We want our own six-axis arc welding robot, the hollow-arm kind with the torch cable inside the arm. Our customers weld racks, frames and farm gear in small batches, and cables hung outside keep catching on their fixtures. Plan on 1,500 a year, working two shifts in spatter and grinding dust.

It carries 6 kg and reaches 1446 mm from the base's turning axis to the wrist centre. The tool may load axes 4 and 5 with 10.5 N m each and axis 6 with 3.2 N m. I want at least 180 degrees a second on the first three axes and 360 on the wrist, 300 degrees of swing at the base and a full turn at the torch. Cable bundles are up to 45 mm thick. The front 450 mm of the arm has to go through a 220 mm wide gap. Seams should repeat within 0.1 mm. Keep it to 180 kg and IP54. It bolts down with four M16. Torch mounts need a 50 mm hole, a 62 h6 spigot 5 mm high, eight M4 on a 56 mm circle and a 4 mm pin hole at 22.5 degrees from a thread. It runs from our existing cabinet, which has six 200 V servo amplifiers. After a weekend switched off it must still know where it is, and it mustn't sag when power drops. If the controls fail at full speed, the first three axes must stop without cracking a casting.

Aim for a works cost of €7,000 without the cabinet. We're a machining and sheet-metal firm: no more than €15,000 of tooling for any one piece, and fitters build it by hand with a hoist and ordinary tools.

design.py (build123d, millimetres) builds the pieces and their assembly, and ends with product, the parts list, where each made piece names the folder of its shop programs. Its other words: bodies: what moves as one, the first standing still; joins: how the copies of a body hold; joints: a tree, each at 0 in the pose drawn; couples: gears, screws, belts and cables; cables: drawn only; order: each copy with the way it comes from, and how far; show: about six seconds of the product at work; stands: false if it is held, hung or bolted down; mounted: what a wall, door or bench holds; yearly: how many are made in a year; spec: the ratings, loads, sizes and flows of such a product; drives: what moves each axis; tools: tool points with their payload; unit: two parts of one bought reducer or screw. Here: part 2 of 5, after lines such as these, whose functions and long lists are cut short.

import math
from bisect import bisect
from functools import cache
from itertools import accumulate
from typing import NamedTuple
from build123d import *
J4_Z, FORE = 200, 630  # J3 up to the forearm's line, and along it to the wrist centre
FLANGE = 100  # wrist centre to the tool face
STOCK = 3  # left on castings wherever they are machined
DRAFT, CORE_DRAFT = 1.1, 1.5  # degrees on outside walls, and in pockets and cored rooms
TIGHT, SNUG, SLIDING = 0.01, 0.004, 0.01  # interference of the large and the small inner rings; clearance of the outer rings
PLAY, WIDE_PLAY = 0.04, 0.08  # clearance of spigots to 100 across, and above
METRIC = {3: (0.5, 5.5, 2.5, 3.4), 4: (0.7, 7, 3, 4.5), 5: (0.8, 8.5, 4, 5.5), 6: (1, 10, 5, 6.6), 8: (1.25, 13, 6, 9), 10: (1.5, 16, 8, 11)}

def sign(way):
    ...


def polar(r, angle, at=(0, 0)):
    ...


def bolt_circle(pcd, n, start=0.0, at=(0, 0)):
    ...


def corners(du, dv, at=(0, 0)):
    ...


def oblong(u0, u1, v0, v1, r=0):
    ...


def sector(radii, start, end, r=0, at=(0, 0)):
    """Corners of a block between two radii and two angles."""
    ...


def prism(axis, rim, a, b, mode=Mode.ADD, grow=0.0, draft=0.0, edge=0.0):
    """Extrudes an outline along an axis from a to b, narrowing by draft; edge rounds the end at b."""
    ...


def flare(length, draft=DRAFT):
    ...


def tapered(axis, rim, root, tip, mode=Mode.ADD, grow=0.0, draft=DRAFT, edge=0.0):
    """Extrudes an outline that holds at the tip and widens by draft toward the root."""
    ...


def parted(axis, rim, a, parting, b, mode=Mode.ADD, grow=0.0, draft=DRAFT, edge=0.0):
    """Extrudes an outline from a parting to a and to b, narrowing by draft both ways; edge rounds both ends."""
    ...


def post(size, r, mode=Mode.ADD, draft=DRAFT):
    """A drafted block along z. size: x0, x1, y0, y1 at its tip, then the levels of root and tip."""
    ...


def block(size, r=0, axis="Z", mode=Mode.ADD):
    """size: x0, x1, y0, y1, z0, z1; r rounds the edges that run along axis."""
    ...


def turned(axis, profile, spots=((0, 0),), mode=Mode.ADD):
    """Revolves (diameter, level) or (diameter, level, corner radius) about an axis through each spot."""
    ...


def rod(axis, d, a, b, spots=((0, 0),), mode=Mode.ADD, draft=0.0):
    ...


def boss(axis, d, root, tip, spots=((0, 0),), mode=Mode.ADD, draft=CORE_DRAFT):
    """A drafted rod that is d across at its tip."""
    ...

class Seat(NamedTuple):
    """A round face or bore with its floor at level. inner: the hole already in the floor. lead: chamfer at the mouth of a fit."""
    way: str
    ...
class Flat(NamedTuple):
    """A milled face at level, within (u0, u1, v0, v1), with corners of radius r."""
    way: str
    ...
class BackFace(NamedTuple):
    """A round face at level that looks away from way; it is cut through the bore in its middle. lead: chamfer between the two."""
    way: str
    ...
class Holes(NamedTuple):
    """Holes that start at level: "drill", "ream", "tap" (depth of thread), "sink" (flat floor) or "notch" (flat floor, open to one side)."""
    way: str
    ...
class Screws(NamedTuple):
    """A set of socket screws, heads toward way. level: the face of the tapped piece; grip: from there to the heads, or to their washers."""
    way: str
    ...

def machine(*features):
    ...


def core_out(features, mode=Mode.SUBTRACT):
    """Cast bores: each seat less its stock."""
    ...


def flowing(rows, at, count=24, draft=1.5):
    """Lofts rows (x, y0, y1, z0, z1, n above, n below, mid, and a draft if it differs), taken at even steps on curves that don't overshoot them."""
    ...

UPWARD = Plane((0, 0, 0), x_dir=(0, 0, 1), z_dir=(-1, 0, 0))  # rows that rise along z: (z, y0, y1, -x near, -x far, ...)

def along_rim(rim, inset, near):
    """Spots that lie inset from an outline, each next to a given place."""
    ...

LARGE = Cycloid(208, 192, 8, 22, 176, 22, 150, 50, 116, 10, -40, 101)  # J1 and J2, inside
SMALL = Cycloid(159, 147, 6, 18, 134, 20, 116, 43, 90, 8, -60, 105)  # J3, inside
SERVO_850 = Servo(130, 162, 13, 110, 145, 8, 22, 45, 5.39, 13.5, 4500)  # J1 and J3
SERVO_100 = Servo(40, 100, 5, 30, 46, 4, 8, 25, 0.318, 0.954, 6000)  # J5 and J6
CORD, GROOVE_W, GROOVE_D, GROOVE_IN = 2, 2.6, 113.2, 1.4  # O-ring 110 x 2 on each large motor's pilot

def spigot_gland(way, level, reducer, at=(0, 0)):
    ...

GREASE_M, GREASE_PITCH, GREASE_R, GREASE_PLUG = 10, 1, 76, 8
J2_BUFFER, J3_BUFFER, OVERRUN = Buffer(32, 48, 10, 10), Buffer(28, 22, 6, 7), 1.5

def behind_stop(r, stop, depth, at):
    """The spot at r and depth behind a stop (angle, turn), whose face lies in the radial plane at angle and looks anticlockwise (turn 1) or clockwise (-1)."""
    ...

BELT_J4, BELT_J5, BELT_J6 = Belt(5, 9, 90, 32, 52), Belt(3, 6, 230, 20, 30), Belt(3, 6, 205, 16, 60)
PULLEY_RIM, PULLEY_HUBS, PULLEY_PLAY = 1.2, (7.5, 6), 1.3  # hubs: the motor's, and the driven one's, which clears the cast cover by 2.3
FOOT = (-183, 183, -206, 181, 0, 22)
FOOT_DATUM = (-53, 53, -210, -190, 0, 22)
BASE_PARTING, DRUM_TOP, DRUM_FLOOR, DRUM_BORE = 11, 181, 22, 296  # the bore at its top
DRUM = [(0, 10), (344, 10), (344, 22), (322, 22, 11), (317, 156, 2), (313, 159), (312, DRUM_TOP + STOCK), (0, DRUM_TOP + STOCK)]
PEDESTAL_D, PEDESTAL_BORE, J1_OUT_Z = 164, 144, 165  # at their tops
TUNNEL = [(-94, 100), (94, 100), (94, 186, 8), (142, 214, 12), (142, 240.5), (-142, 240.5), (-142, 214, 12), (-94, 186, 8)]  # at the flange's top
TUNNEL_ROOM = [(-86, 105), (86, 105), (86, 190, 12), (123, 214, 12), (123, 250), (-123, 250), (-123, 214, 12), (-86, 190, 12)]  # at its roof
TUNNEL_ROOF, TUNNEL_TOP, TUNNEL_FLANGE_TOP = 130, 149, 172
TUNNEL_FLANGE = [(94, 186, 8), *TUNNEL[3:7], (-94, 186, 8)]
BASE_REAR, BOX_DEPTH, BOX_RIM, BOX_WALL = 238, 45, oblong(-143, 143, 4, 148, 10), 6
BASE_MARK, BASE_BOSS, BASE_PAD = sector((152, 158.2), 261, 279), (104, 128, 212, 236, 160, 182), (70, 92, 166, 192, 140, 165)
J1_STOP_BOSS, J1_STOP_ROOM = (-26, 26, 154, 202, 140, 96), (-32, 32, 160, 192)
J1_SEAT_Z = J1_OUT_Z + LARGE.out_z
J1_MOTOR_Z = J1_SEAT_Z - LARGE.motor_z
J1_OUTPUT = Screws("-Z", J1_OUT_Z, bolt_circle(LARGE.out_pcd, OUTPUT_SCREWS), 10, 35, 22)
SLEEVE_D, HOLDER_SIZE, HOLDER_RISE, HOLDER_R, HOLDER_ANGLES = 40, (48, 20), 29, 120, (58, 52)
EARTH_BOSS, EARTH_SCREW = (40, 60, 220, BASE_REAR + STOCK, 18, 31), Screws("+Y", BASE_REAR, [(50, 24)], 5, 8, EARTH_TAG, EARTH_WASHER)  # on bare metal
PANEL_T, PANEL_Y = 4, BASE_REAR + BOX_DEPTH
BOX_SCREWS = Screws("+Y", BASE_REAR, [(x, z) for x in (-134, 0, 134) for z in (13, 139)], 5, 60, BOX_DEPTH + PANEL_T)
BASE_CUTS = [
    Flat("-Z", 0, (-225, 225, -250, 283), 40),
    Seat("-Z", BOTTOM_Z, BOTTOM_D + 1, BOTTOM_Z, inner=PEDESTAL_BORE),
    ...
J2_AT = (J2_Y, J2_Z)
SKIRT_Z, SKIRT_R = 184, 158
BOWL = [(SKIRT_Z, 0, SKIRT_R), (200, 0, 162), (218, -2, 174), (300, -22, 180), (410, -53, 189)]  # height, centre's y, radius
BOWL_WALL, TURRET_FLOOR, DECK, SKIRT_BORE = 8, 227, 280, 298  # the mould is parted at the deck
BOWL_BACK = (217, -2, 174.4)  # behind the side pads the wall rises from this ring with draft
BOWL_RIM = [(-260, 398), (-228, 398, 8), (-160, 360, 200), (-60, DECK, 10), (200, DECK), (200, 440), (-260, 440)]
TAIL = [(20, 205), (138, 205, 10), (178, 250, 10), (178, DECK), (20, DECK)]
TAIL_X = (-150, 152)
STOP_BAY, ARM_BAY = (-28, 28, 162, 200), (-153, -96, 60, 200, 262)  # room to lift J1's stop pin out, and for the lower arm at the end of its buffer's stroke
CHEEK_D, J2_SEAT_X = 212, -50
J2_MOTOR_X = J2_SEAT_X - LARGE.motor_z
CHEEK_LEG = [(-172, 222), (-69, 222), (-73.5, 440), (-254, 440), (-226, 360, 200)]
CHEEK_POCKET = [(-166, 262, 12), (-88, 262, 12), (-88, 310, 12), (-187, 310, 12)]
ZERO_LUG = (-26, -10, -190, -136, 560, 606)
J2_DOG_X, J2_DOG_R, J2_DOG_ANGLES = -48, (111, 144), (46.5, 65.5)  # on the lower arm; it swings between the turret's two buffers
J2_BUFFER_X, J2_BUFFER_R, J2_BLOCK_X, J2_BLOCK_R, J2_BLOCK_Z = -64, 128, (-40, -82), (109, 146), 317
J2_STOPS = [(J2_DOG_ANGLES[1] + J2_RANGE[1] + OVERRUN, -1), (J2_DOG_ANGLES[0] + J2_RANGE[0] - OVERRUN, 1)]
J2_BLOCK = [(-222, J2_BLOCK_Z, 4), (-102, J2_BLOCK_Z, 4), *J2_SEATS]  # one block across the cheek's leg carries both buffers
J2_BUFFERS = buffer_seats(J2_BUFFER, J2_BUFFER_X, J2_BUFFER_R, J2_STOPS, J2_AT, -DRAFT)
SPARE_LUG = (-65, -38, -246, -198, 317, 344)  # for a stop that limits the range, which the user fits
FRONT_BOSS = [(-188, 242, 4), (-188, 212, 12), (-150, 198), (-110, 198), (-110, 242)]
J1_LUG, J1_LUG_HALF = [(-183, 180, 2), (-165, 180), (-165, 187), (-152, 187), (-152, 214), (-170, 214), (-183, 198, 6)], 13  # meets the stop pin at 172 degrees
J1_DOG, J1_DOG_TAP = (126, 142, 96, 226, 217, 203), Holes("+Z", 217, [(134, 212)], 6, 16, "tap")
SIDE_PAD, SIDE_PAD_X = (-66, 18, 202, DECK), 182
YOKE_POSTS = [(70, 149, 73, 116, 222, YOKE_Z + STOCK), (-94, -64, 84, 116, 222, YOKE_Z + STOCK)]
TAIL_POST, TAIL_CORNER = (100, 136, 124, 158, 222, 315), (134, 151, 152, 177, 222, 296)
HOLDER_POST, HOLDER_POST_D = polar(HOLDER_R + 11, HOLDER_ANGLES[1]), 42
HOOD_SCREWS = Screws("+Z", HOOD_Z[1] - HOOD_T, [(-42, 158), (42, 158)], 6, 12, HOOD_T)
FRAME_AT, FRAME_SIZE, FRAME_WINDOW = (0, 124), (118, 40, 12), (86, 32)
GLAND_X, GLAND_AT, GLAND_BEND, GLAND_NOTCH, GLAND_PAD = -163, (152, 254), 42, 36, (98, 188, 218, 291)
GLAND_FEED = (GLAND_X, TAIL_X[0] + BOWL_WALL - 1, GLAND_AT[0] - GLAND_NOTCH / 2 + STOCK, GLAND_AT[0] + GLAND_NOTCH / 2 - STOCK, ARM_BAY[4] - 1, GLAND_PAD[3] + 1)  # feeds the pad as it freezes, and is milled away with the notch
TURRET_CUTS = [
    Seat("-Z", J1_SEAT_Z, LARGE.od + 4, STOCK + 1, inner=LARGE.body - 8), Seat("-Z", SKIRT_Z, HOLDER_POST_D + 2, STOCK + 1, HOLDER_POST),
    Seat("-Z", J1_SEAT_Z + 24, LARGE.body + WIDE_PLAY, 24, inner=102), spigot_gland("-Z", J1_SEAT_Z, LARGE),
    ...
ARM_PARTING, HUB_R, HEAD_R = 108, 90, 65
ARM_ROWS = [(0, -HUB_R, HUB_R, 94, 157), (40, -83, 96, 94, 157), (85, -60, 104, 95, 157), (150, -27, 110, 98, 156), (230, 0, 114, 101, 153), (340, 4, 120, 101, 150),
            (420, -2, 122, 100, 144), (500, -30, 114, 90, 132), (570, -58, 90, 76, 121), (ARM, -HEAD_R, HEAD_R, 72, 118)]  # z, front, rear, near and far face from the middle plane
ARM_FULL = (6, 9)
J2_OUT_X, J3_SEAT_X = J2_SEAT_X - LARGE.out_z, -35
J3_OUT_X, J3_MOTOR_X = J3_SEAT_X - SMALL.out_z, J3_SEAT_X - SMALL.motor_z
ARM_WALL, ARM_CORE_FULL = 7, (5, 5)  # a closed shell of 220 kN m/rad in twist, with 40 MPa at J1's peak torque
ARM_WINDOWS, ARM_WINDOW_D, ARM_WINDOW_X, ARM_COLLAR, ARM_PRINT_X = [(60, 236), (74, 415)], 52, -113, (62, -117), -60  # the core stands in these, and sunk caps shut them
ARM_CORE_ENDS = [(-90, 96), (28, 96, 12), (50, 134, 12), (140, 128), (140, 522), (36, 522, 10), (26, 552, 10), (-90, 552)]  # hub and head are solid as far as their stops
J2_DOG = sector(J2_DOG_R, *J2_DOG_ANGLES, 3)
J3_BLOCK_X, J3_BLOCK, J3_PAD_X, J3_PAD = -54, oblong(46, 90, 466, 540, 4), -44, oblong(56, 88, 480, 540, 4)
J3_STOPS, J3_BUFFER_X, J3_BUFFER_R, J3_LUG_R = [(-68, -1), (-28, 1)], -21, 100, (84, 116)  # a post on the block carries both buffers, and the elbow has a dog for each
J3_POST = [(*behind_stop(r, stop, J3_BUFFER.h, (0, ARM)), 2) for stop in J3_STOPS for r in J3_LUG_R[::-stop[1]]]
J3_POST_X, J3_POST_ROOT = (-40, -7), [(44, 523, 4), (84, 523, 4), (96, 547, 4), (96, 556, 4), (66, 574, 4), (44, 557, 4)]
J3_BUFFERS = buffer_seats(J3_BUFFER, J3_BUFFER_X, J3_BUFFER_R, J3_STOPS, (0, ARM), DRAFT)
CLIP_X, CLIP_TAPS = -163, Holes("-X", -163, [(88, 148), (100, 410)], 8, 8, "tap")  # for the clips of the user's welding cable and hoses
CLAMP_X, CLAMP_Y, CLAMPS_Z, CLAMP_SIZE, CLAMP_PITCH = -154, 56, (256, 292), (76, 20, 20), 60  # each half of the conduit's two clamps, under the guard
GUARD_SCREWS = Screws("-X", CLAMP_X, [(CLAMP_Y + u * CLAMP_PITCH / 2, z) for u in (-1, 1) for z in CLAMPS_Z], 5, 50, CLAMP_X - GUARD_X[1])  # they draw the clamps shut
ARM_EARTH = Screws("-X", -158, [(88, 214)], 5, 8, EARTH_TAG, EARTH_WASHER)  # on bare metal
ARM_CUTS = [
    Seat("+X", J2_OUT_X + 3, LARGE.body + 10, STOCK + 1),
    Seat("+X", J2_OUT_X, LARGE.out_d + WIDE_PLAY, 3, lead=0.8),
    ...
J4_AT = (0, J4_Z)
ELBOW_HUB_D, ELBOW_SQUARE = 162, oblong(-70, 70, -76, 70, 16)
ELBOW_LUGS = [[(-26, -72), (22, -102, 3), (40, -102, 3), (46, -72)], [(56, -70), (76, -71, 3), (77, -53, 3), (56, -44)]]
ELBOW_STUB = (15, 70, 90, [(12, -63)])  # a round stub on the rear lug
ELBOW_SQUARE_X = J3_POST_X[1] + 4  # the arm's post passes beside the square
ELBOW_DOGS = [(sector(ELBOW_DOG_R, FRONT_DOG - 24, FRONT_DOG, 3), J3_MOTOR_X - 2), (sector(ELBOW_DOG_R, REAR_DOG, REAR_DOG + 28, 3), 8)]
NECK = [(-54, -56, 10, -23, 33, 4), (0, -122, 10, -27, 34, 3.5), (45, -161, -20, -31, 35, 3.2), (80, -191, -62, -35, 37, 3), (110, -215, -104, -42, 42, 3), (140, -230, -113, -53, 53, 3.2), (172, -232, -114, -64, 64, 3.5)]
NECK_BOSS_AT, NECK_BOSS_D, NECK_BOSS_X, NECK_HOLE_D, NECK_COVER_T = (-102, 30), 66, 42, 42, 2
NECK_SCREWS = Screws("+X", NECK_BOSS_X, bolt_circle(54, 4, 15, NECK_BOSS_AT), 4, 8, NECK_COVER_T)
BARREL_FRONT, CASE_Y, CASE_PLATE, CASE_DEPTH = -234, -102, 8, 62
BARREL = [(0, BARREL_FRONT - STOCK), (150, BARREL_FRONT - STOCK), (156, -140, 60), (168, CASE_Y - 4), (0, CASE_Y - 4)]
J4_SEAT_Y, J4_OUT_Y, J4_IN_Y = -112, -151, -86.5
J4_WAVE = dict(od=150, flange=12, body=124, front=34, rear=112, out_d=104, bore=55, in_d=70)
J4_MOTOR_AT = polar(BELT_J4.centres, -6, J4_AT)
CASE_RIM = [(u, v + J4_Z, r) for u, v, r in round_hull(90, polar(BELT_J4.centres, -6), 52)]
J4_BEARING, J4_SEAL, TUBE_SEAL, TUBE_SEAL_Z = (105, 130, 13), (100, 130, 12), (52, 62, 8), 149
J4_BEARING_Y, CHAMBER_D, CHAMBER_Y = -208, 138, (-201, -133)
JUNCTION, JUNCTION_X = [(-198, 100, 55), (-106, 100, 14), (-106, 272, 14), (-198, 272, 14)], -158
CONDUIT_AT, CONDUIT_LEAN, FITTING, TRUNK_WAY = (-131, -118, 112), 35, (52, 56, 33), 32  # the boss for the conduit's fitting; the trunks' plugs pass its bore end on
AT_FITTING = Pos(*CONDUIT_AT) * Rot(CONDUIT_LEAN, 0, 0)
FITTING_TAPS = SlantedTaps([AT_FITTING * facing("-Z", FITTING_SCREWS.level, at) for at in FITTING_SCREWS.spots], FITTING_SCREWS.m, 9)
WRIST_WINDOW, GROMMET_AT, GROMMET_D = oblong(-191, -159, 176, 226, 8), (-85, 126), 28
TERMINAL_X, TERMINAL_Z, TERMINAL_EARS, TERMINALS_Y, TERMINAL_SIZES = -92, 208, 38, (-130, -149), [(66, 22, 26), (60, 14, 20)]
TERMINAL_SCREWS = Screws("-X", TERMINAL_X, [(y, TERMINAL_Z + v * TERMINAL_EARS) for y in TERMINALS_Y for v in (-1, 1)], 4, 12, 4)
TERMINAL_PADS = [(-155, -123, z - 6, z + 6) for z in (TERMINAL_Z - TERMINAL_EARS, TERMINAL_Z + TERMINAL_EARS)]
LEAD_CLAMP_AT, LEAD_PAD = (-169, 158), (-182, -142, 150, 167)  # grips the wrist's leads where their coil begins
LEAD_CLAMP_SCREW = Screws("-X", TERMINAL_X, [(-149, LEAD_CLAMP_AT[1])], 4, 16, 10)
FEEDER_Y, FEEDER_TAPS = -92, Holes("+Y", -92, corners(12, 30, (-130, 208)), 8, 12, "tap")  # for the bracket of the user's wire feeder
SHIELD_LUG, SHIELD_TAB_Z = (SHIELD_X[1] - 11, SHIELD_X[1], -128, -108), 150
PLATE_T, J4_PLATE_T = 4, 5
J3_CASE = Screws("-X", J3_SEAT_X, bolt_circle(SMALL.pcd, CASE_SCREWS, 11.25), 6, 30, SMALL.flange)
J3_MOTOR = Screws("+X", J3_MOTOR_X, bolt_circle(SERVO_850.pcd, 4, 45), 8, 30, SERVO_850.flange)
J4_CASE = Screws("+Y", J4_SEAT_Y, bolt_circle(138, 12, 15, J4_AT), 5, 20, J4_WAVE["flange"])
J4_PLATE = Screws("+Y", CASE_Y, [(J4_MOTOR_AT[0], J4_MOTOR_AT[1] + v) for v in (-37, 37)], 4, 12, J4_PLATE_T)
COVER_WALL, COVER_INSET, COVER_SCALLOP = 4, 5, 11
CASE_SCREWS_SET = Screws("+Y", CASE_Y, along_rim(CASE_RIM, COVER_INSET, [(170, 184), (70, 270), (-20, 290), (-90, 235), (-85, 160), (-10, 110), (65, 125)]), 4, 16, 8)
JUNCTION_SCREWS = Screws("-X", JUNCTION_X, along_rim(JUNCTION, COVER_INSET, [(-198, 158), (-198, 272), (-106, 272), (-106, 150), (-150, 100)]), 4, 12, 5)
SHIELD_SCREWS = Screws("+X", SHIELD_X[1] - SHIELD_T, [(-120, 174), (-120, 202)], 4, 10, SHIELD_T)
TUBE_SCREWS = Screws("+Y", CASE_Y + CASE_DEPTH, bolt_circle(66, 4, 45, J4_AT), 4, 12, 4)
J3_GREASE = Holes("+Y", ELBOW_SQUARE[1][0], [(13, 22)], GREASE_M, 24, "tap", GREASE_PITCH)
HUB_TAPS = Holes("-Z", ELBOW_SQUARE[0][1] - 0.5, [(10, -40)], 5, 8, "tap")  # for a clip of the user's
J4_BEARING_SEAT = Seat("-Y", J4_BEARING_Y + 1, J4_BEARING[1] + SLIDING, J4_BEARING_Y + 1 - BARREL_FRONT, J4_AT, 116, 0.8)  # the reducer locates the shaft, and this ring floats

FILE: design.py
ELBOW_CUTS = [
    Seat("-X", J3_SEAT_X, ELBOW_HUB_D + 2, STOCK + 1, inner=SMALL.body - 8),
    Seat("-X", J3_SEAT_X + 22, SMALL.body + WIDE_PLAY, 22, inner=102), spigot_gland("-X", J3_SEAT_X, SMALL), J3_CASE.tapped(),
    Flat("-X", JUNCTION_X, (-226, -50, 40, 300), 25), JUNCTION_SCREWS.tapped(),
    Flat("-X", TERMINAL_X, (-159, -119, 160, 256), 10), Flat("-X", TERMINAL_X, (-186, -136, 146, 170), 10), TERMINAL_SCREWS.tapped(), LEAD_CLAMP_SCREW.tapped(),
    Flat("+X", J3_MOTOR_X, (-68, 68, -68, 68), 11, 14),
    Seat("+X", J3_SEAT_X + 20, SERVO_850.pilot + WIDE_PLAY, J3_MOTOR_X - J3_SEAT_X - 20, inner=111, lead=0.5), J3_MOTOR.tapped(),
    BackFace("+X", J3_MOTOR_X - GROOVE_IN, GROOVE_D, SERVO_850.pilot, depth=GROOVE_W),
    Seat("+X", NECK_BOSS_X, NECK_BOSS_D + 2, STOCK + 1, NECK_BOSS_AT, NECK_HOLE_D - 2), NECK_SCREWS.tapped(),
    Flat("+X", SHIELD_SCREWS.level, (-136, -111, 144, 222), 6), SHIELD_SCREWS.tapped_through(8),
    Flat("+Y", CASE_Y, (-104, 192, 107, 304), 25), Flat("+Y", FEEDER_Y, (-160, -100, 160, 256), 10), FEEDER_TAPS,
    Seat("+Y", J4_SEAT_Y, J4_WAVE["od"] + 1, CASE_Y - J4_SEAT_Y, J4_AT, J4_WAVE["body"] - 8),
    Seat("+Y", CHAMBER_Y[1] - 2, J4_WAVE["body"] + WIDE_PLAY, J4_SEAT_Y - CHAMBER_Y[1] + 2, J4_AT, 125, 0.8),
    J3_GREASE, J4_CASE.tapped(), J4_PLATE.tapped_through(CASE_PLATE), CASE_SCREWS_SET.tapped_through(CASE_PLATE + 3),
    Holes("+Y", JUNCTION[1][0] + 3, [GROMMET_AT], GROMMET_D + 8, 3, "sink"), Holes("+Y", JUNCTION[1][0], [GROMMET_AT], GROMMET_D, 10, "sink"),
    Seat("-Y", BARREL_FRONT, 156, STOCK + 1, J4_AT, 116), J4_BEARING_SEAT]

# The J4 shaft and the torch tube, along their own z, which runs forward from J3
ROOT_Y, ROOT_D, ROOT_T, TORCH_BORE = -236, 150, 18, 52
SHAFT_D, SHAFT_PCD, SHAFT_NECK, SHAFT_SPIGOT, ROOT_SPIGOT = 111, 84, 60, 66, 60
SHAFT_SCREWS, SHAFT_FLANGE = Screws("+Z", -J4_OUT_Y, bolt_circle(SHAFT_PCD, 8), 5, 16, 5), 161  # their heads are sunk, out of the coil's way
# Six screws of class 10.9, at 15 kN each, keep the forearm's joint shut to 1000 N m, with 135 MPa under their washers; a dowel takes J4's torque.
# Four are reached from below, between the prongs, and the top two with an angled key through the motor hatch.
ROOT_WASHER, ROOT_DOWEL = (8.4, 15, 1.6), (10, 24)
ROOT_SCREWS = Screws("+Z", -ROOT_Y, [polar(SHAFT_PCD / 2, 22.5 + 45 * k) for k in (1, 2, 4, 5, 6, 7)], 8, 35, ROOT_T, ROOT_WASHER[2])
J4_SEAT_D, J4_TRACK_Z = J4_BEARING[0] + TIGHT, J4_BEARING[2] - J4_BEARING_Y  # the seal's track is smaller than the bearing's seat
J4_SHAFT = [(TUBE_SEAL[1] + 0.6, 148.5), (SHAFT_SPIGOT - 1, 148.5), (SHAFT_SPIGOT - PLAY, 149), (SHAFT_SPIGOT - PLAY, -J4_OUT_Y), (SHAFT_D, -J4_OUT_Y), (SHAFT_D, SHAFT_FLANGE), (SHAFT_NECK, SHAFT_FLANGE), (SHAFT_NECK, 204),
            (SHAFT_D, 204), (SHAFT_D, -J4_BEARING_Y), (J4_SEAT_D, -J4_BEARING_Y), (J4_SEAT_D, J4_TRACK_Z - 0.5), (104, J4_TRACK_Z), (J4_SEAL[0], J4_TRACK_Z), (J4_SEAL[0], 235), (98, -ROOT_Y),
            (ROOT_SPIGOT - PLAY, -ROOT_Y), (ROOT_SPIGOT - PLAY, 238), (ROOT_SPIGOT - 1, 238.5), (TORCH_BORE, 238.5), (TORCH_BORE, TUBE_SEAL_Z + TUBE_SEAL[2]), (TUBE_SEAL[1], TUBE_SEAL_Z + TUBE_SEAL[2]), (TUBE_SEAL[1], 148.8)]
SHAFT_WAY_D, SHAFT_WAY_AT, ROOT_DOWEL_AT, LEAD_WAYS_AT = 17, (0, 39.5), (0, -SHAFT_PCD / 2), corners(3.2, 3.2)  # the wrist's leads pass at the top, in a slit insert
J4_SHAFT_CUTS = [Holes("+Z", -ROOT_Y, [SHAFT_WAY_AT], SHAFT_WAY_D, 33, "sink"), Holes("+Z", SHAFT_FLANGE, [(0, SHAFT_PCD / 2)], 9.5, SHAFT_FLANGE - SHAFT_SCREWS.head, "sink"),
                 Holes("+Z", -ROOT_Y, [at for at in SHAFT_SCREWS.spots if at[1] < SHAFT_WAY_AT[1]], 9.5, -ROOT_Y - SHAFT_SCREWS.head, "sink"),  # the screws go in through the front flange
                 Holes("+Z", -ROOT_Y, [ROOT_DOWEL_AT], ROOT_DOWEL[0], 33, "ream"), ROOT_SCREWS.tapped(), SHAFT_SCREWS.cleared(behind=True)]
TUBE_FACE = -TUBE_SCREWS.level
TORCH_TUBE = [(52, TUBE_FACE - 4), (76, TUBE_FACE - 4), (76, TUBE_FACE), (54, TUBE_FACE), (54, TUBE_FACE + 9), (53, TUBE_FACE + 10), (53, 144), (TUBE_SEAL[0], 146), (TUBE_SEAL[0], 155), (51, 156.5), (50, 156.5), (50, TUBE_FACE - 3)]
TUBE_CUTS = [Holes("-Z", TUBE_FACE - 4, bolt_circle(66, 4, 45), METRIC[4][3], 4.5)]
PULLEY_SCREWS = Screws("-Z", -J4_IN_Y, bolt_circle(63, 6), 3, 16, 10.7)

# ---------------------------------------------------------------- forearm: origin on J4, above J3
J5_AT = (-FORE, 0)
GAP, NEAR_FACE, FAR_FACE, NEAR_COVER_H, FAR_COVER_H = 59, 78, -74, 16, 17
NEAR_INNER, FAR_INNER = GAP + 2, -GAP - 1  # the prongs' cast faces
PRONG_FLOOR, PRONG_WALL, PRONG_REAR = 5, 5, -250
PRONG_BOSS_D, PRONG_FILLET = 9, 3.5  # the cover screws' bosses are slim enough to be fed along the root of the wall
NEAR_PRONG = [(-678, -46, 42), (-490, -27, 700), (PRONG_REAR, -32, 12), (PRONG_REAR, 68, 12), (-300, 82, 110), (-450, 77, 900), (-620, 58, 300), (-678, 47, 9)]
FAR_PRONG = [(-680, -57, 50), (-490, -28, 500), (PRONG_REAR, -34, 12), (PRONG_REAR, 68, 12), (-300, 82, 110), (-450, 77, 900), (-680, 44, 48)]
BRIDGE = [(-440, 25.5, 8), (PRONG_REAR, 25.5), (PRONG_REAR, 72, 12), (-300, 90, 100), (-400, 90, 70), (-440, 62, 30)]
ROOT_CAST = ROOT_Y - ROOT_T - STOCK  # the root flange's cast front face
BRIDGE_ROOM, BRIDGE_HALF = [(-417, 29.5, 4), (ROOT_CAST + 0.5, 29.5, 4), (ROOT_CAST + 0.5, 68, 8), (-278, 80, 20), (-404, 80, 12), (-417, 70, 8)], 48
# A hatch on top of the bridge gives a hand room to plug in the wrist's motors
LID_RIM, LID_WAY, LID_Z, LID_T = oblong(-54, 54, -412, -242, 10), oblong(-40, 40, -400, ROOT_CAST - 1, 8), 87, 2
LID_SCREWS = Screws("+Z", LID_Z, [(x, y) for x in (-47, 47) for y in (-402, -327, -252)], 4, 8, LID_T)
ACCESS_SPOTS, ACCESS_D, ACCESS_PLUG_H = ROOT_SCREWS.spots[:2], 14, 5  # on the line, a torque driver reaches the top two root screws through the bridge's nose
FORE_CLIP_TAP = Holes("-Z", -30, [(68, -470)], 4, 8.5, "tap")  # for a clip of the user's
FORE_CLIP_BOSS = (11, NEAR_INNER, 73, [(FORE_CLIP_TAP.spots[0][1], -22.5)])  # the thread ends blind in this boss, so the belt room stays shut
FORE_HOLES = [Holes("-Y", BRIDGE[0][0] - 1, ACCESS_SPOTS, ACCESS_D, 26), FORE_CLIP_TAP]
ROOT_SEAT = (-ROOT_SCREWS.head - 19, -ROOT_SCREWS.head)  # the root screws' seats are cut with the side of an end mill, from below and through the hatch
ROOT_ROWS = [(ROOT_Y - ROOT_T + 1, -74, 74, -74, 74, 2, 2, 0), (-275, -72, 72, -52, 72, 2.6, 2.6, 0), (-305, -70, 70, -36, 70, 3.5, 4, 0), (-350, -66, 66, -27, 68, 4, 5, 0)]
TROUGH = [(FAR_INNER, -480), (NEAR_INNER, -480), (NEAR_INNER, -330, 200), (50, ROOT_CAST), (0, ROOT_CAST + 1), (-50, ROOT_CAST), (FAR_INNER, -330, 200)]
WRIST_MOTOR_Z = 52
J5_MOTOR_AT, J6_MOTOR_AT = [(-FORE + math.sqrt(belt.centres ** 2 - WRIST_MOTOR_Z ** 2), WRIST_MOTOR_Z) for belt in (BELT_J5, BELT_J6)]
J5_PLATE_X, J6_PLATE_X = -57, 60
BELT_LIFT = PLATE_T + 0.5 + PULLEY_HUBS[0] + PULLEY_RIM + (BELT_J5.width + PULLEY_PLAY) / 2
WRIST_PLATE_RIM, WRIST_PLATE_PITCH = oblong(-34, 34, -21, 21, 4), 26.5
J5_PLATE, J6_PLATE = [Screws(way, x, [(y + u, z) for u in (-WRIST_PLATE_PITCH, WRIST_PLATE_PITCH)], 4, 12, PLATE_T) for way, x, (y, z) in (("-X", J5_PLATE_X, J5_MOTOR_AT), ("+X", J6_PLATE_X, J6_MOTOR_AT))]
WRIST_MOTOR = Screws("-Z", 0, bolt_circle(SERVO_100.pcd, 2, 45), 4, 10, SERVO_100.flange)
NEAR_SCREWS = Screws("+X", NEAR_FACE, along_rim(NEAR_PRONG, COVER_INSET, [(-668, 50), (-680, 14), (-680, -10), (-562, -40), (-495, -30), (-420, -30), (-326, -32), (-250, -10), (-250, 54), (-340, 84), (-445, 80), (-540, 68)]), 4, 16, 8)
FAR_SCREWS = Screws("-X", FAR_FACE, along_rim(FAR_PRONG, COVER_INSET, [(-668, 36), (-668, -36), (-562, -42), (-495, -32), (-420, -32), (-326, -34), (-250, -10), (-250, 54), (-385, 84), (-492, 75), (-575, 62)]), 4, 16, 8)
J5_BOSS_X, J5_OUTPUT = -66, Screws("-X", -GAP, bolt_circle(48, 8, 22.5, J5_AT), 4, 10, 5)  # the heads are sunk, 2.2 clear of the belt
J5_DOWELS, J5_DOWEL, DOWEL_THREAD = bolt_circle(48, 2, 0, J5_AT), (5, 12), Holes("-Z", 0, [(0, 0)], 3, 6, "tap")  # each has a thread by which it is pulled, to free the wrist
DIAMOND_D, DIAMOND_LAND = 4.97, 1  # the second dowel's head bears on two lands only, and so takes up 0.07 either way in the distance between the holes
KEY_HOLE_AT, KEY_HOLE_D, KEY_PLUG_H = polar(42, 102, J5_AT), 6, 4  # under the near cover; with J5 at 72 and 84 degrees up, a key reaches the pinion sleeve's screws through it
J5_BEARING, J5_BEARING_X = (50, 65, 7), 61
SMALL_SOCKETS, FLAT_PLUG = (-64, -78), (22, 12, 8)  # power and encoder, along each wrist motor
J5_PLUG_SCREWS, J6_PLUG_SCREWS = [Screws("+Y", SERVO_100.frame / 2, [(x, z) for z in SMALL_SOCKETS], 3, 12, FLAT_PLUG[2]) for x in (8, -8)]
INPUT_BEARING, INPUT_BEARING_Z = (25, 37, 7), 13.4  # takes the belt's pull off the wave generator


def motor_seat(way, level, at, face):
    """The flat for a wrist motor's plate, and the window that the motor passes."""
    y, z = at
    return [Flat(way, level, (y - 37, y + 37, z - 21.5, z + 21.5), 5.2, abs(face - level)), Flat(way, sign(way) * (BRIDGE_HALF - 1), (y - 22, y + 22, z - 21.5, z + 21.5), 5.2, abs(level) - BRIDGE_HALF + 1)]


FORE_CUTS = [
    Seat("+Y", ROOT_Y, ROOT_D + 4, STOCK + 1, inner=TORCH_BORE - 8), Seat("+Y", ROOT_Y - 3, ROOT_SPIGOT, 3, inner=TORCH_BORE - 8, lead=0.5),
    Seat("+Y", ROOT_CAST - 1, TORCH_BORE - 2, ROOT_T + 1, inner=TORCH_BORE), Holes("+Y", ROOT_Y, ROOT_SCREWS.spots, METRIC[ROOT_SCREWS.m][3], ROOT_T + STOCK + 1),
    Holes("+Y", ROOT_Y, [SHAFT_WAY_AT], SHAFT_WAY_D, 24), Holes("+Y", ROOT_Y, [ROOT_DOWEL_AT], ROOT_DOWEL[0] - 0.02, ROOT_DOWEL[1] / 2, "ream"),
    Flat("+X", NEAR_FACE, (-720, -208, -88, 122), 40), NEAR_SCREWS.tapped(),
    Seat("+X", NEAR_INNER - 1, J5_BEARING[1] + SLIDING, J5_BEARING[2] + 1, J5_AT, J5_BEARING[1] + 1, 0.5),  # the reducer locates the wrist, and this ring floats
    Holes("+X", NEAR_INNER + PRONG_FLOOR + 2, [KEY_HOLE_AT], KEY_HOLE_D, PRONG_FLOOR + 2.5),
    *motor_seat("+X", J6_PLATE_X, J6_MOTOR_AT, NEAR_FACE), J6_PLATE.tapped_through(J6_PLATE_X - BRIDGE_HALF),
    Flat("-X", FAR_FACE, (-720, -208, -98, 122), 40), FAR_SCREWS.tapped(),
    Seat("-X", J5_BOSS_X, 60, STOCK + 1, J5_AT, 30), Seat("-X", -GAP + 4, INPUT_BEARING[1] + SLIDING, 11, J5_AT, INPUT_BEARING[1] + 1, 0.5), BackFace("-X", -GAP, 63, INPUT_BEARING[1], J5_AT),
    J5_OUTPUT.sunk(7.5, J5_OUTPUT.head - J5_BOSS_X), J5_OUTPUT.cleared(), Holes("-X", J5_BOSS_X, J5_DOWELS, J5_DOWEL[0] - 0.02, 7.5, "ream"),
    *motor_seat("-X", J5_PLATE_X, J5_MOTOR_AT, FAR_FACE), J5_PLATE.tapped_through(-J5_PLATE_X - BRIDGE_HALF),
    Flat("+Z", LID_Z, (-85, 85, -440, -216), 25, 6), LID_SCREWS.tapped(),
    Flat("+Z", 30.8, (-33, 33, *ROOT_SEAT), 9.2, LID_Z - 30.8), Flat("-Z", -8, (-55.5, 55.5, *ROOT_SEAT), 9.2, ROOT_D / 2 - 7)]

# ---------------------------------------------------------------- wrist: origin at the wrist centre, the flange toward -y
WRIST_HALF, CHEEK_IN, FAR_CHEEK_D = 57.5, 28, 104
FAR_CHEEK = [(-50, -46), (0, -47), (0, 47), (-50, 46)]
NEAR_CHEEK = [(-50, -44), (-8, -41, 14), (31, -22, 20), (31.5, 0), (31, 22, 20), (-8, 41, 14), (-50, 44)]
MARK_PAD = [(-50, -30), (20, -30, 14), (48, -2, 4), (48.1, 0), (47.2, 45, 4), (-50, 45)]  # flush with the near prong's nose
WRIST_MARK = Holes("+Z", 45, [(50.5, -36), (50.5, 36)], 4, 6, "tap")  # for the gauge that finds J5's zero
NOSE_SIDE = [(WRIST_HALF - 0.9, -38, 6), (WRIST_HALF - 0.1, 0), (WRIST_HALF - 0.9, 38, 6), (38, 58, 6)]
NOSE = [(s * x, s * z, *r) for s in (1, -1) for x, z, *r in (*NOSE_SIDE, (-38, 58, 6))]
NOSE_RIM, NOSE_Y, NOSE_LIP, NOSE_PAD = oblong(-WRIST_HALF, WRIST_HALF, -58, 58, 9), (-82, -43), -73, (-22, 22, -80, -45, 50, 62)
J5_SEAT_X = -GAP + 13
J5_WAVE = dict(od=90, flange=7, body=70, rear=12, out_d=58, out_z=13, in_d=26)
J5_CASE = Screws("-X", J5_SEAT_X, bolt_circle(80, 12), 3, 12, J5_WAVE["flange"])
J5_INPUT = Screws("+Z", J5_WAVE["out_z"], bolt_circle(18, 4, 45), 3, 12, 6.8)
J5_SHAFT = [(0, 8), (7, 8), (7.98, 8.5), (7.98, 13), (26, 13), (26, INPUT_BEARING_Z), (25 + TIGHT, INPUT_BEARING_Z), (25 + TIGHT, J5_INPUT.head - 0.3), (24.4, J5_INPUT.head),
            (11, J5_INPUT.head), (11, 23), (7.98, 23), (7.98, 38), (7, 38.5), (0, 38.5)]
FLAT_DEPTH = 1  # drives the D-shaped bore of each hub
J5_SHAFT_CUTS = [J5_INPUT.cleared(behind=True), Flat("+X", 4 - FLAT_DEPTH, (-9, 9, 31, 46), 3.5, 1.5)]
# Both of J6's meshes are lapped and set to 0.015 of backlash, the spur pair by an eccentric sleeve and the bevels by shims, which is 2.1 minutes of arc at the flange.
# Nothing else in the train has play: a wave washer preloads each shaft's pair of bearings while the outer rings' retaining compound sets, the bevel wheel is bonded,
# the pulley clamped, and the ring gear pressed into the flange. With 0.01 of run-out on that gear, J6 loses under 3 minutes of arc, or 0.08 at 100 from its axis.
MODULE, PINION_TEETH, GEAR_TEETH, BACKLASH, SHIM = 0.8, 17, 95, 0.015, (8.1, 11, 0.2)
OFFSET = MODULE * (PINION_TEETH + GEAR_TEETH) / 2
BEVEL_MODULE, BEVEL_TEETH, BEVEL_FACE = 1, (16, 24), 4.5
SMALL_BEARING, PINION_BEARINGS_Z, PINION_Z = (8, 16, 5), (22, 46), (52, 61)
WAVE_WASHER_OD, WAVE_WASHER_ID, WAVE_WASHER_T, WAVE_WASHER_HIGH, BOND = 15.6, 12.8, 0.2, 0.9, 0.02  # 20 N at this working height; the gap that the compound fills
PINION_D, JOURNAL, BEVEL_BEARINGS_X = MODULE * (PINION_TEETH + 2), SMALL_BEARING[0] + SNUG, (59, 73)
PINION_SHAFT = [(0, 6), (5.2, 6), (5.98, 6.4), (5.98, 16), (7.2, 16), (JOURNAL, 16.4), (JOURNAL, 51), (10.4, 51), (10.4, PINION_Z[0]), (PINION_D, PINION_Z[0]), (PINION_D, PINION_Z[1]), (0, PINION_Z[1])]
PINION_CUTS = [Flat("+X", 3 - FLAT_DEPTH, (-8, 8, 0, 15), 3.5, 1.5)]
# The pinion and its bearings slide into the wrist in this sleeve. Two set screws on its flat turn it against each other, and then lock it.
SLEEVE_OD, SLEEVE_OFF, SLEEVE_Z, SLEEVE_FLAT, SMALL_SEAT = 20, (0, 0.2), (22, 51), 7.5, SMALL_BEARING[1] + BOND
SPRING_SEATS = PINION_BEARINGS_Z[1] - WAVE_WASHER_HIGH, BEVEL_BEARINGS_X[1] - WAVE_WASHER_HIGH  # the bevels' thrust goes into the other bearing of each pair
SLEEVE_BLANK = [(SMALL_SEAT + 0.6, 51), (SMALL_SEAT, 50.7), (SMALL_SEAT, SPRING_SEATS[0]), (12, SPRING_SEATS[0]), (12, 27), (SMALL_SEAT, 27), (SMALL_SEAT, 22.3), (SMALL_SEAT + 0.6, 22), (18.7, 22), (20.5, 22.9), (20.5, 51)]
SLEEVE_CUTS = [Flat("+X", SLEEVE_FLAT, (-16, 16, 36, 44), 3.4, 3.5)]
SLEEVE_SCREWS, SLEEVE_SCREW_LENGTH = Holes("+X", WRIST_HALF, [(-41.7, z) for z in (-4.5, 4.5)], 3, 6.5, "tap"), 5
# An inlet and a vent for the bevels' room, and the same for the ring gear's
WRIST_GREASE = [Holes(way, level, [at], GREASE_M, depth, "tap", GREASE_PITCH) for way, level, at, depth in (("-Z", -42, (39, -11), 36), ("+Y", 31.5, (39, 9), 19), ("-Z", -58, (20, -58), 22), ("-X", -WRIST_HALF, (-58, 20), 22))]
BEVEL_SEAL, BEVEL_SEAL_X = (8, 14, 4), 66.5  # keeps the grease from the belt
TRUNNION_SCREWS = Screws("+X", WRIST_HALF, [polar(21.5, a) for a in (50, 130, 230, 310)], 3, 16, 10.5)
TRUNNION = [(30, 55.5), (35.2, 55.5), (36 - PLAY, 55.9), (36 - PLAY, WRIST_HALF), (53, WRIST_HALF), (53, J5_BEARING_X), (50 + TIGHT, J5_BEARING_X), (50 + TIGHT, 67.5), (49, TRUNNION_SCREWS.head), (22, TRUNNION_SCREWS.head),
            (22, 78), (16.6, 78), (SMALL_SEAT, 77.7), (SMALL_SEAT, SPRING_SEATS[1]), (BEVEL_SEAL[1], SPRING_SEATS[1]), (BEVEL_SEAL[1], 64), (SMALL_SEAT, 64), (SMALL_SEAT, 59.3), (16.6, 59), (30, 59)]
TRUNNION_CUTS = [Holes("+Z", TRUNNION_SCREWS.head, TRUNNION_SCREWS.spots, METRIC[3][3], 11)]
J6_BEARING_D, J6_BEARING_OD, J6_BEARING_B, J6_BEARING_PITCH, J6_BEARING_ROLLER, J6_BEARING_SEAM = 70, 100, 13, 84.2, 4.9, 100
J6_BEARING_Z, J6_SEAL, GEAR_SEAL = 66, (85, 105, 8), (55, 63, 5)
GEAR_Z, GEAR_D, GEAR_SPIGOT = (52, 60), MODULE * (GEAR_TEETH + 2), 54 + 4 * TIGHT
GEAR_SCREWS = Screws("-Z", J6_BEARING_Z + 0.2, bolt_circle(62, 8, 22.5), 3, 16, 10.2)
RING_GEAR = [(50, 44), (54, 44), (55, 44.5), (55, GEAR_Z[0]), (GEAR_D, GEAR_Z[0]), (GEAR_D, GEAR_Z[1]), (73.4, GEAR_Z[1]), (73.4, J6_BEARING_Z), (GEAR_SPIGOT, J6_BEARING_Z), (GEAR_SPIGOT, 67.7), (53.4, 68), (50, 68)]
GEAR_CUTS = [GEAR_SCREWS.sunk(6, 4), GEAR_SCREWS.cleared()]
# Tool face: bore 50, spigot 62 h6 by 5, eight M4 by 8 on 56, pin hole 4 H7 by 6 at 22.5 degrees from a thread.
TOOL_BORE, TOOL_SPIGOT, TOOL_PCD = 50, 62, 56
TOOL_FLANGE = [(54, GEAR_SCREWS.level), (69, GEAR_SCREWS.level), (70, 66.7), (70, 79), (78, 79), (78, 81), (J6_SEAL[0], 81), (J6_SEAL[0], 94), (83, FLANGE - 5), (TOOL_SPIGOT - 0.01, FLANGE - 5), (TOOL_SPIGOT - 0.01, FLANGE - 0.3), (TOOL_SPIGOT - 0.6, FLANGE), (TOOL_BORE, FLANGE), (TOOL_BORE, 68.5), (54, 68.5)]
FLANGE_CUTS = [Holes("+Z", FLANGE, bolt_circle(TOOL_PCD, 8, 22.5), 4, 8, "tap"), Holes("+Z", FLANGE, [(0, TOOL_PCD / 2)], 4, 6, "ream"), GEAR_SCREWS.tapped()]
SEAL_RING_Z = (79, 82.2, 93)
SEAL_RING_SCREWS = Screws("-Y", NOSE_Y[0], corners(50, 50), 4, 20, 11)
SEAL_RING_CUTS = [Seat("-Z", 85.5, 92, 85.5 - SEAL_RING_Z[0]), Seat("+Z", SEAL_RING_Z[2] - J6_SEAL[2], J6_SEAL[1], J6_SEAL[2], lead=0.5), Holes("+Z", SEAL_RING_Z[2], SEAL_RING_SCREWS.spots, METRIC[4][3], 11.5)]
WRIST_CUTS = [
    Flat("-Y", NOSE_Y[0], (-84, 84, -84, 88), 25), Seat("-Y", -J6_BEARING_Z, J6_BEARING_OD, -NOSE_Y[0] - J6_BEARING_Z, inner=74, lead=0.5),
    Seat("-Y", -50, 88, 16, inner=48), Seat("-Y", -45, GEAR_SEAL[1], 5, inner=48), Seat("-Y", -41, 57, 4, inner=57),
    Holes("-Y", NOSE_Y[0], [(OFFSET, SLEEVE_OFF[1])], SLEEVE_OD + 0.5, 31, "sink"), Seat("-Y", -SLEEVE_Z[0], SLEEVE_OD, SLEEVE_Z[1] - SLEEVE_Z[0], (OFFSET, SLEEVE_OFF[1])),
    Holes("-Y", -PINION_BEARINGS_Z[0], [(OFFSET, 0)], 13.5, 9, "sink"), SEAL_RING_SCREWS.tapped(),
    Flat("+X", WRIST_HALF, (-110, 58, -86, 88), 25, STOCK + 1.3), Seat("+X", CHEEK_IN + 3, 36, WRIST_HALF - CHEEK_IN - 3, lead=0.5), TRUNNION_SCREWS.tapped(), SLEEVE_SCREWS,
    Flat("-X", -WRIST_HALF, (-110, 78, -86, 88), 25, STOCK + 1.3), Seat("-X", J5_SEAT_X, J5_WAVE["od"] + 1, WRIST_HALF + J5_SEAT_X, inner=62),
    Seat("-X", J5_SEAT_X + 13, J5_WAVE["body"] + PLAY, 13, lead=0.5), J5_CASE.tapped()]

# ---------------------------------------------------------------- castings
@cache
def base_room():
    """The ring in which the harness loops, and the tunnel that leads to it."""
    top = DRUM_TOP + STOCK + 1
    wider = 2 * flare(top - DRUM_FLOOR, CORE_DRAFT)
    with BuildPart() as room:
        turned("Z", [(PEDESTAL_D + wider, DRUM_FLOOR, 6), (DRUM_BORE + wider, DRUM_FLOOR, 6), (DRUM_BORE, top), (PEDESTAL_D, top)])
        tapered("Z", TUNNEL_ROOM, DRUM_FLOOR + 0.5, TUNNEL_ROOF, draft=CORE_DRAFT, edge=6)
        post(J1_STOP_BOSS, 10, Mode.SUBTRACT, CORE_DRAFT)
        post(EARTH_BOSS, 3, Mode.SUBTRACT, CORE_DRAFT)
    return room.part


@cache
def base_casting():
    hollow = J1_OUTPUT.head - STOCK
    with BuildPart() as base:
        for pad, r in ((FOOT, 12), (FOOT_DATUM, 2)):
            parted("Z", oblong(*pad[:4], r), -STOCK, BASE_PARTING, pad[5])
        turned("Z", DRUM)
        for rim, foot, top in ((TUNNEL, -STOCK, TUNNEL_TOP), (TUNNEL_FLANGE, BASE_PARTING - 1, TUNNEL_FLANGE_TOP)):
            parted("Z", rim, foot, BASE_PARTING, top, grow=flare(TUNNEL_FLANGE_TOP - BASE_PARTING))
        prism("Z", BASE_MARK, 150, DRUM_TOP + STOCK, draft=DRAFT)
        post(BASE_BOSS, 4)
        post(BASE_PAD, 4)
        add(base_room(), mode=Mode.SUBTRACT)
        rod("Z", PEDESTAL_D + 3, J1_OUT_Z + 3 + STOCK, 200, mode=Mode.SUBTRACT)
        turned("Z", [(0, -10), (PEDESTAL_BORE + 2 * flare(hollow + 10, CORE_DRAFT), -10), (PEDESTAL_BORE, hollow, 3), (0, hollow)], mode=Mode.SUBTRACT)
        core_out(BASE_CUTS)
    return base.part


def make_base():
    with BuildPart() as base:
        add(base_casting())
        machine(*BASE_CUTS)
    return base.part


@cache
def box_casting():
    with BuildPart() as box:
        prism("Y", BOX_RIM, PANEL_Y + STOCK, BASE_REAR - STOCK, draft=1.1)
        prism("Y", BOX_RIM, BASE_REAR - STOCK - 1, PANEL_Y + STOCK + 1, Mode.SUBTRACT, grow=-BOX_WALL, draft=1.5)
        rod("Y", 16, PANEL_Y + STOCK, BASE_REAR - STOCK, BOX_SCREWS.spots, draft=1.5)
    return box.part


BOX_CUTS = [Flat("-Y", BASE_REAR, (-170, 170, -25, 175), 25), Flat("+Y", PANEL_Y, (-170, 170, -25, 175), 25), Holes("+Y", PANEL_Y, BOX_SCREWS.spots, METRIC[5][3] + 1.1, BOX_DEPTH + 0.5)]


def make_connector_box():
    with BuildPart() as box:
        add(box_casting())
        machine(*BOX_CUTS)
    return box.part


def bowl(inset):
    with BuildPart() as lump:
        for rings in (BOWL[:2], BOWL[1:3], BOWL[2:]):
            for z, y, r in rings:
                with BuildSketch(Plane.XY.offset(z)):
                    with Locations(Pos(0, y) * Rot(0, 0, 90)):
                        Circle(r - inset)
            loft()
    return lump.part


def bowl_back(inset, foot):
    z, y, r = BOWL_BACK
    with BuildPart() as back:
        rod("Z", 2 * (r - inset), foot, DECK + 1, [(0, y)], draft=-CORE_DRAFT)
        split(bisect_by=Plane.XZ, keep=Keep.BOTTOM)
    return back.part


@cache
def turret_casting():
    inside = TAIL_X[0] + BOWL_WALL, TAIL_X[1] - BOWL_WALL
    with BuildPart() as tail_room:
        prism("X", [(40, TURRET_FLOOR), (148, TURRET_FLOOR), (150, 238), (160, 240), (172, 254), (172, DECK + 1), (40, DECK + 1)], *TAIL_X)
        prism("Z", oblong(*inside, 0, TAIL[2][0] - BOWL_WALL, 8), DECK + 2, TURRET_FLOOR - 1, Mode.INTERSECT, draft=CORE_DRAFT)
    with BuildPart() as room:
        add([bowl(BOWL_WALL), bowl_back(BOWL_WALL, BOWL_BACK[0])])
        split(bisect_by=Plane.XY.offset(TURRET_FLOOR))
        add(tail_room.part)
        tapered("Z", oblong(*STOP_BAY, 10), 200, DECK + 3, Mode.SUBTRACT, BOWL_WALL, CORE_DRAFT)
    with BuildPart() as tail:
        prism("X", TAIL, *TAIL_X)
        prism("Z", oblong(*TAIL_X, 0, TAIL[2][0], 14), DECK, 200, Mode.INTERSECT, draft=DRAFT)
    with BuildPart() as tail_posts:
        post(TAIL_POST, 4)
        post(TAIL_CORNER, 4)
        boss("Z", 18, TAIL_POST[4], HOOD_SCREWS.level + STOCK, HOOD_SCREWS.spots)
        for x, y in HOOD_SCREWS.spots:
            post((x - 7, x + 7, y, TAIL[2][0] - 4, TAIL_POST[4], DECK - 2), 2)
        with BuildPart(mode=Mode.INTERSECT):
            add([tail.part, bowl_back(0, BOWL_BACK[0])])
            block((*TAIL_X, 0, 200, DECK, 400))
    with BuildPart() as leg:
        prism("X", CHEEK_LEG, J2_SEAT_X - 5, J2_MOTOR_X + 1)
        post((J2_SEAT_X + 1, J2_MOTOR_X - 4, -300, 0, 220, 442), 0, Mode.INTERSECT)
        fillet(leg.faces().sort_by(Axis.Y)[-1].edges().sort_by(Axis.X)[-1], 5)
    with BuildPart() as hub:
        boss("Z", CHEEK_D - 2, J1_SEAT_Z, J1_MOTOR_Z - 1)
        post((-70, 70, FRAME_AT[1] - FRAME_SIZE[1] / 2 - 1, 160, J1_MOTOR_Z, J1_SEAT_Z + 10), 0, Mode.SUBTRACT, CORE_DRAFT)
    with BuildPart() as turret:
        add([bowl(0), bowl_back(0, BOWL_BACK[0])])
        rod("Z", 2 * SKIRT_R - 1, SKIRT_Z + 1, SKIRT_Z - STOCK, draft=DRAFT)
        add(tail.part)
        tapered("Z", oblong(-SIDE_PAD_X + 1.5, SIDE_PAD_X + STOCK, *SIDE_PAD[:2], 3), SIDE_PAD[3], SIDE_PAD[2], edge=2)
        prism("X", FRONT_BOSS, -100, -66)
        add(room.part, mode=Mode.SUBTRACT)
        prism("X", BOWL_RIM, -220, 220, Mode.SUBTRACT)  # the sloping wall
        block((-220, J2_SEAT_X + 1, -260, 10, DECK, 430), mode=Mode.SUBTRACT)  # the arm swings over this side
        for x in (-175, 164):
            post((x, x + 11, SIDE_PAD[0] + 4, SIDE_PAD[1] - 4, 222, DECK - 2), 4, draft=CORE_DRAFT)
        parted("Z", oblong(GLAND_X - STOCK - 1, inside[0] - 1, *GLAND_PAD[:2], 4), GLAND_PAD[2], DECK, GLAND_PAD[3])
        for bay in (ARM_BAY[:4], (GLAND_X - 7, *ARM_BAY[1:3], GLAND_PAD[0] - 1)):
            prism("Z", oblong(*bay, 4), ARM_BAY[4], 300, Mode.SUBTRACT, draft=-CORE_DRAFT)
        post(GLAND_FEED, 2, draft=CORE_DRAFT)
        add([hub.part, leg.part])
        boss("Z", 170, J1_SEAT_Z, J1_MOTOR_Z + STOCK)
        turned("X", [(0, J2_SEAT_X - STOCK), (CHEEK_D - 0.6, J2_SEAT_X - STOCK), (CHEEK_D + 1, -30), (CHEEK_D, J2_MOTOR_X - 1, 6), (172, J2_MOTOR_X - 1), (168, J2_MOTOR_X + STOCK), (0, J2_MOTOR_X + STOCK)], [J2_AT])
        prism("X", CHEEK_POCKET, J2_SEAT_X - 5, J2_MOTOR_X - 15, Mode.SUBTRACT, draft=3)
        tapered("X", oblong(*ZERO_LUG[2:], 6), ZERO_LUG[0], ZERO_LUG[1] + STOCK)
        tapered("X", oblong(*SPARE_LUG[2:], 3), SPARE_LUG[1], SPARE_LUG[0])
        for stop in J2_STOPS:  # room for the dog, and for each buffer to bulge
            rim = [behind_stop(r, stop, depth, J2_AT) for r, depth in ((107.5, -24), (151, -24), (151, J2_BUFFER.h + 2), (107.5, J2_BUFFER.h + 2))]
            prism("X", rim[::-stop[1]], J2_BLOCK_X[1], J2_BLOCK_X[0] - 1, Mode.SUBTRACT, grow=1, draft=CORE_DRAFT)
        prism("X", J2_BLOCK, *J2_BLOCK_X, grow=flare(J2_BUFFER_X - J2_BLOCK_X[0]), draft=DRAFT)
        prism("X", J1_LUG, -J1_LUG_HALF, J1_LUG_HALF)
        for size in (J1_DOG, *YOKE_POSTS):
            post(size, 4)
        add(tail_posts.part)
        tapered("Z", oblong(*STOP_BAY, 10), 190, DECK + 2, Mode.SUBTRACT, draft=CORE_DRAFT)
        turned("Z", [(0, 170), (SKIRT_BORE + 2 * flare(J1_SEAT_Z - 170, CORE_DRAFT), 170), (SKIRT_BORE, J1_SEAT_Z, 8), (LARGE.od + 2, J1_SEAT_Z), (LARGE.od, J1_SEAT_Z - STOCK), (0, J1_SEAT_Z - STOCK)], mode=Mode.SUBTRACT)
        rod("Z", HOLDER_POST_D, J1_SEAT_Z + 1, SKIRT_Z - STOCK, [HOLDER_POST], draft=CORE_DRAFT)
        prism("Z", sector((HOLDER_R + 11, SKIRT_R - 3), HOLDER_ANGLES[1] - 8, HOLDER_ANGLES[1] + 8), J1_SEAT_Z + 1, SKIRT_Z - STOCK, draft=CORE_DRAFT)  # joins the post to the skirt
        core_out(TURRET_CUTS)
    return turret.part


def make_turret():
    with BuildPart() as turret:
        add(turret_casting())
        machine(*TURRET_CUTS, J2_BUFFERS)
    return turret.part


@cache
def arm_body():
    def barrel(row, r, way):
        z, _, _, near, far = row
        return [(z + way * r * math.sqrt(1 - f * f), -r * f, r * f, near, far, *ARM_FULL, ARM_PARTING, 1.5 / f) for f in (0.15, 0.3, 0.45, 0.6, 0.72, 0.83, 0.92, 0.98)]

    rows = [*barrel(ARM_ROWS[0], HUB_R, -1), *((*row, *ARM_FULL, ARM_PARTING) for row in ARM_ROWS), *barrel(ARM_ROWS[-1], HEAD_R, 1)[::-1]]
    with BuildPart() as body:
        add(flowing(rows, UPWARD, 40))
        low, high = rows[0][0] + 0.1, rows[-1][0] - 0.1
        prism("Y", [(-ARM_PARTING + u, z) for u, z in ((0, low), (100, low + 2), (100, high - 2), (0, high), (-100, high - 2), (-100, low + 2))], -150, 150, Mode.INTERSECT)  # draft on both ends
    return body.part


@cache
def arm_outside():
    with BuildPart() as arm:
        add(arm_body())
        prism("X", J2_DOG, -ARM_PARTING, J2_DOG_X, grow=flare(ARM_PARTING + J2_BUFFER_X), draft=DRAFT)
        prism("X", J3_BLOCK, -ARM_PARTING, J3_BLOCK_X, draft=1.5)
        prism("X", J3_PAD, J3_BLOCK_X - 1, J3_PAD_X + STOCK, grow=-1, draft=1.5)
        prism("X", J3_POST_ROOT, -ARM_PARTING, J3_POST_X[0], grow=1.3, draft=DRAFT)
        prism("X", J3_POST, J3_POST_X[0] - 1, J3_POST_X[1], grow=flare(J3_BUFFER_X - J3_POST_X[0] + 1), draft=DRAFT)
        rod("X", 20, -140, CLAMP_X - STOCK, GUARD_SCREWS.spots, draft=2)
        rod("X", 15, -140, ARM_EARTH.level - STOCK, ARM_EARTH.spots, draft=2)
        rod("X", 24, -134, CLIP_X - STOCK, CLIP_TAPS.spots, draft=2)
        core_out([seat for seat in ARM_CUTS if seat.way == "-X"])
    return arm.part


@cache
def arm_room():
    with BuildPart() as room:
        add(flowing([(z, y0 + ARM_WALL + 1, y1 - ARM_WALL - 1, near + ARM_WALL, far - ARM_WALL, *ARM_CORE_FULL, (near + far) / 2) for z, y0, y1, near, far in ARM_ROWS], UPWARD, 24))
        prism("X", J3_BLOCK, -ARM_PARTING - 4, J3_BLOCK_X - 12, grow=-ARM_WALL - 3, draft=1.5)
        prism("X", ARM_CORE_ENDS, -170, -50, Mode.INTERSECT)
        rod("X", 16, -160, -137, GUARD_SCREWS.spots, Mode.SUBTRACT, draft=5)
        rod("X", ARM_COLLAR[0], -90, ARM_COLLAR[1], ARM_WINDOWS, Mode.SUBTRACT)
        rod("X", ARM_WINDOW_D - 2 * STOCK, ARM_COLLAR[1] - 2, ARM_PRINT_X, ARM_WINDOWS, draft=2)
    return room.part


@cache
def arm_casting():
    with BuildPart() as arm:
        add(arm_outside())
        add(arm_room(), mode=Mode.SUBTRACT)
    return arm.part


def make_lower_arm():
    with BuildPart() as arm:
        add(arm_casting())
        machine(*ARM_CUTS, J3_BUFFERS)
    return arm.part


def neck(wall):
    return flowing([(z, y0 + 1.4 * wall, y1 - 1.6 * wall, near + wall, far - wall, n, n, 0) for z, y0, y1, near, far, n in NECK], UPWARD, 14)


@cache
def elbow_rooms():
    """The neck, the junction box, the chamber in which the wrist's leads coil, and the conduit's way in."""
    mouth = JUNCTION_X - STOCK - 1
    with BuildPart() as neck_room:
        add(neck(6))
        rod("X", 190, -60, 60, mode=Mode.SUBTRACT)
        rod("Y", 162, -260, -90, [J4_AT], Mode.SUBTRACT)
        boss("X", NECK_HOLE_D - 2, NECK_BOSS_X + STOCK + 1, 0, [NECK_BOSS_AT])
    with BuildPart() as junction_room:
        prism("X", JUNCTION, mouth, -58, grow=-5, draft=CORE_DRAFT)
        rod("Y", 160, -260, -90, [J4_AT], Mode.SUBTRACT)
        boss("X", 11, -50, mouth - 1, JUNCTION_SCREWS.spots, Mode.SUBTRACT)
        for pad in (*TERMINAL_PADS, LEAD_PAD):
            tapered("X", oblong(*pad, 4), -50, TERMINAL_X - STOCK, Mode.SUBTRACT, draft=CORE_DRAFT)
        prism("X", WRIST_WINDOW, -100, -55, draft=CORE_DRAFT)
    with BuildPart() as chamber:
        turned("Y", [(0, -260), (118, -260), (118, CHAMBER_Y[0]), (CHAMBER_D, CHAMBER_Y[0], 4), (CHAMBER_D, CHAMBER_Y[1], 4), (0, CHAMBER_Y[1])], [J4_AT])
    with BuildPart() as way_in:
        boss("Z", TRUNK_WAY - 2, -FITTING[2] - 1, 22)
    return [neck_room.part, junction_room.part, chamber.part, way_in.part.moved(AT_FITTING)]


@cache
def elbow_casting():
    """The mould is parted at x = 0, through the neck and the J4 axis."""
    with BuildPart() as fitting:
        post((-FITTING[0] / 2, FITTING[0] / 2, -FITTING[1] / 2, FITTING[1] / 2, 12, -FITTING[2]), 5)
    with BuildPart() as elbow:
        add(neck(0))
        turned("X", [(0, J3_SEAT_X - STOCK), (ELBOW_HUB_D - 0.6, J3_SEAT_X - STOCK), (ELBOW_HUB_D + 1, 0), (ELBOW_HUB_D + 0.6, 6, 5), (0, 6)])
        parted("X", ELBOW_SQUARE, ELBOW_SQUARE_X, 0, J3_MOTOR_X - 1, edge=2)
        for dog, end in ELBOW_DOGS:
            parted("X", dog, J3_SEAT_X + 1, 0, end, grow=flare(J3_BUFFER_X))
        tapered("X", oblong(-66, 66, -66, 66, 9), 1, J3_MOTOR_X + STOCK)
        for lug in ELBOW_LUGS:
            parted("X", lug, -2, 0, 22)
        rod("Y", *ELBOW_STUB)
        boss("X", NECK_BOSS_D, 0, NECK_BOSS_X + STOCK, [NECK_BOSS_AT], draft=DRAFT)
        turned("Y", BARREL, [J4_AT])
        prism("Y", CASE_RIM, CASE_Y + STOCK, CASE_Y - CASE_PLATE, edge=2)
        for _, z in SHIELD_SCREWS.spots:
            block((*SHIELD_LUG, z - 6, z + 6), 2, "Y")
        tapered("X", JUNCTION, -10, JUNCTION_X - STOCK)
        add(fitting.part.moved(AT_FITTING))
        for z in {z for _, z in FEEDER_TAPS.spots}:
            tapered("Y", oblong(-152, -108, z - 10, z + 10, 6), JUNCTION[1][0] - 1, FEEDER_Y + STOCK, draft=CORE_DRAFT)
        for room in elbow_rooms():
            add(room, mode=Mode.SUBTRACT)
        tapered("Y", [(*p, 5) for p in corners(32, 32, J4_MOTOR_AT)], CASE_Y + 5, CASE_Y - CASE_PLATE - 1, Mode.SUBTRACT, draft=CORE_DRAFT)
        core_out(ELBOW_CUTS)
        boss("X", SERVO_850.pilot - 2 * STOCK - 1.5, J3_SEAT_X, 0, mode=Mode.SUBTRACT)  # the motor's bore widens again beyond the parting
    return elbow.part


def make_elbow():
    with BuildPart() as elbow:
        add(elbow_casting())
        machine(*ELBOW_CUTS, FITTING_TAPS, HUB_TAPS)
    return elbow.part
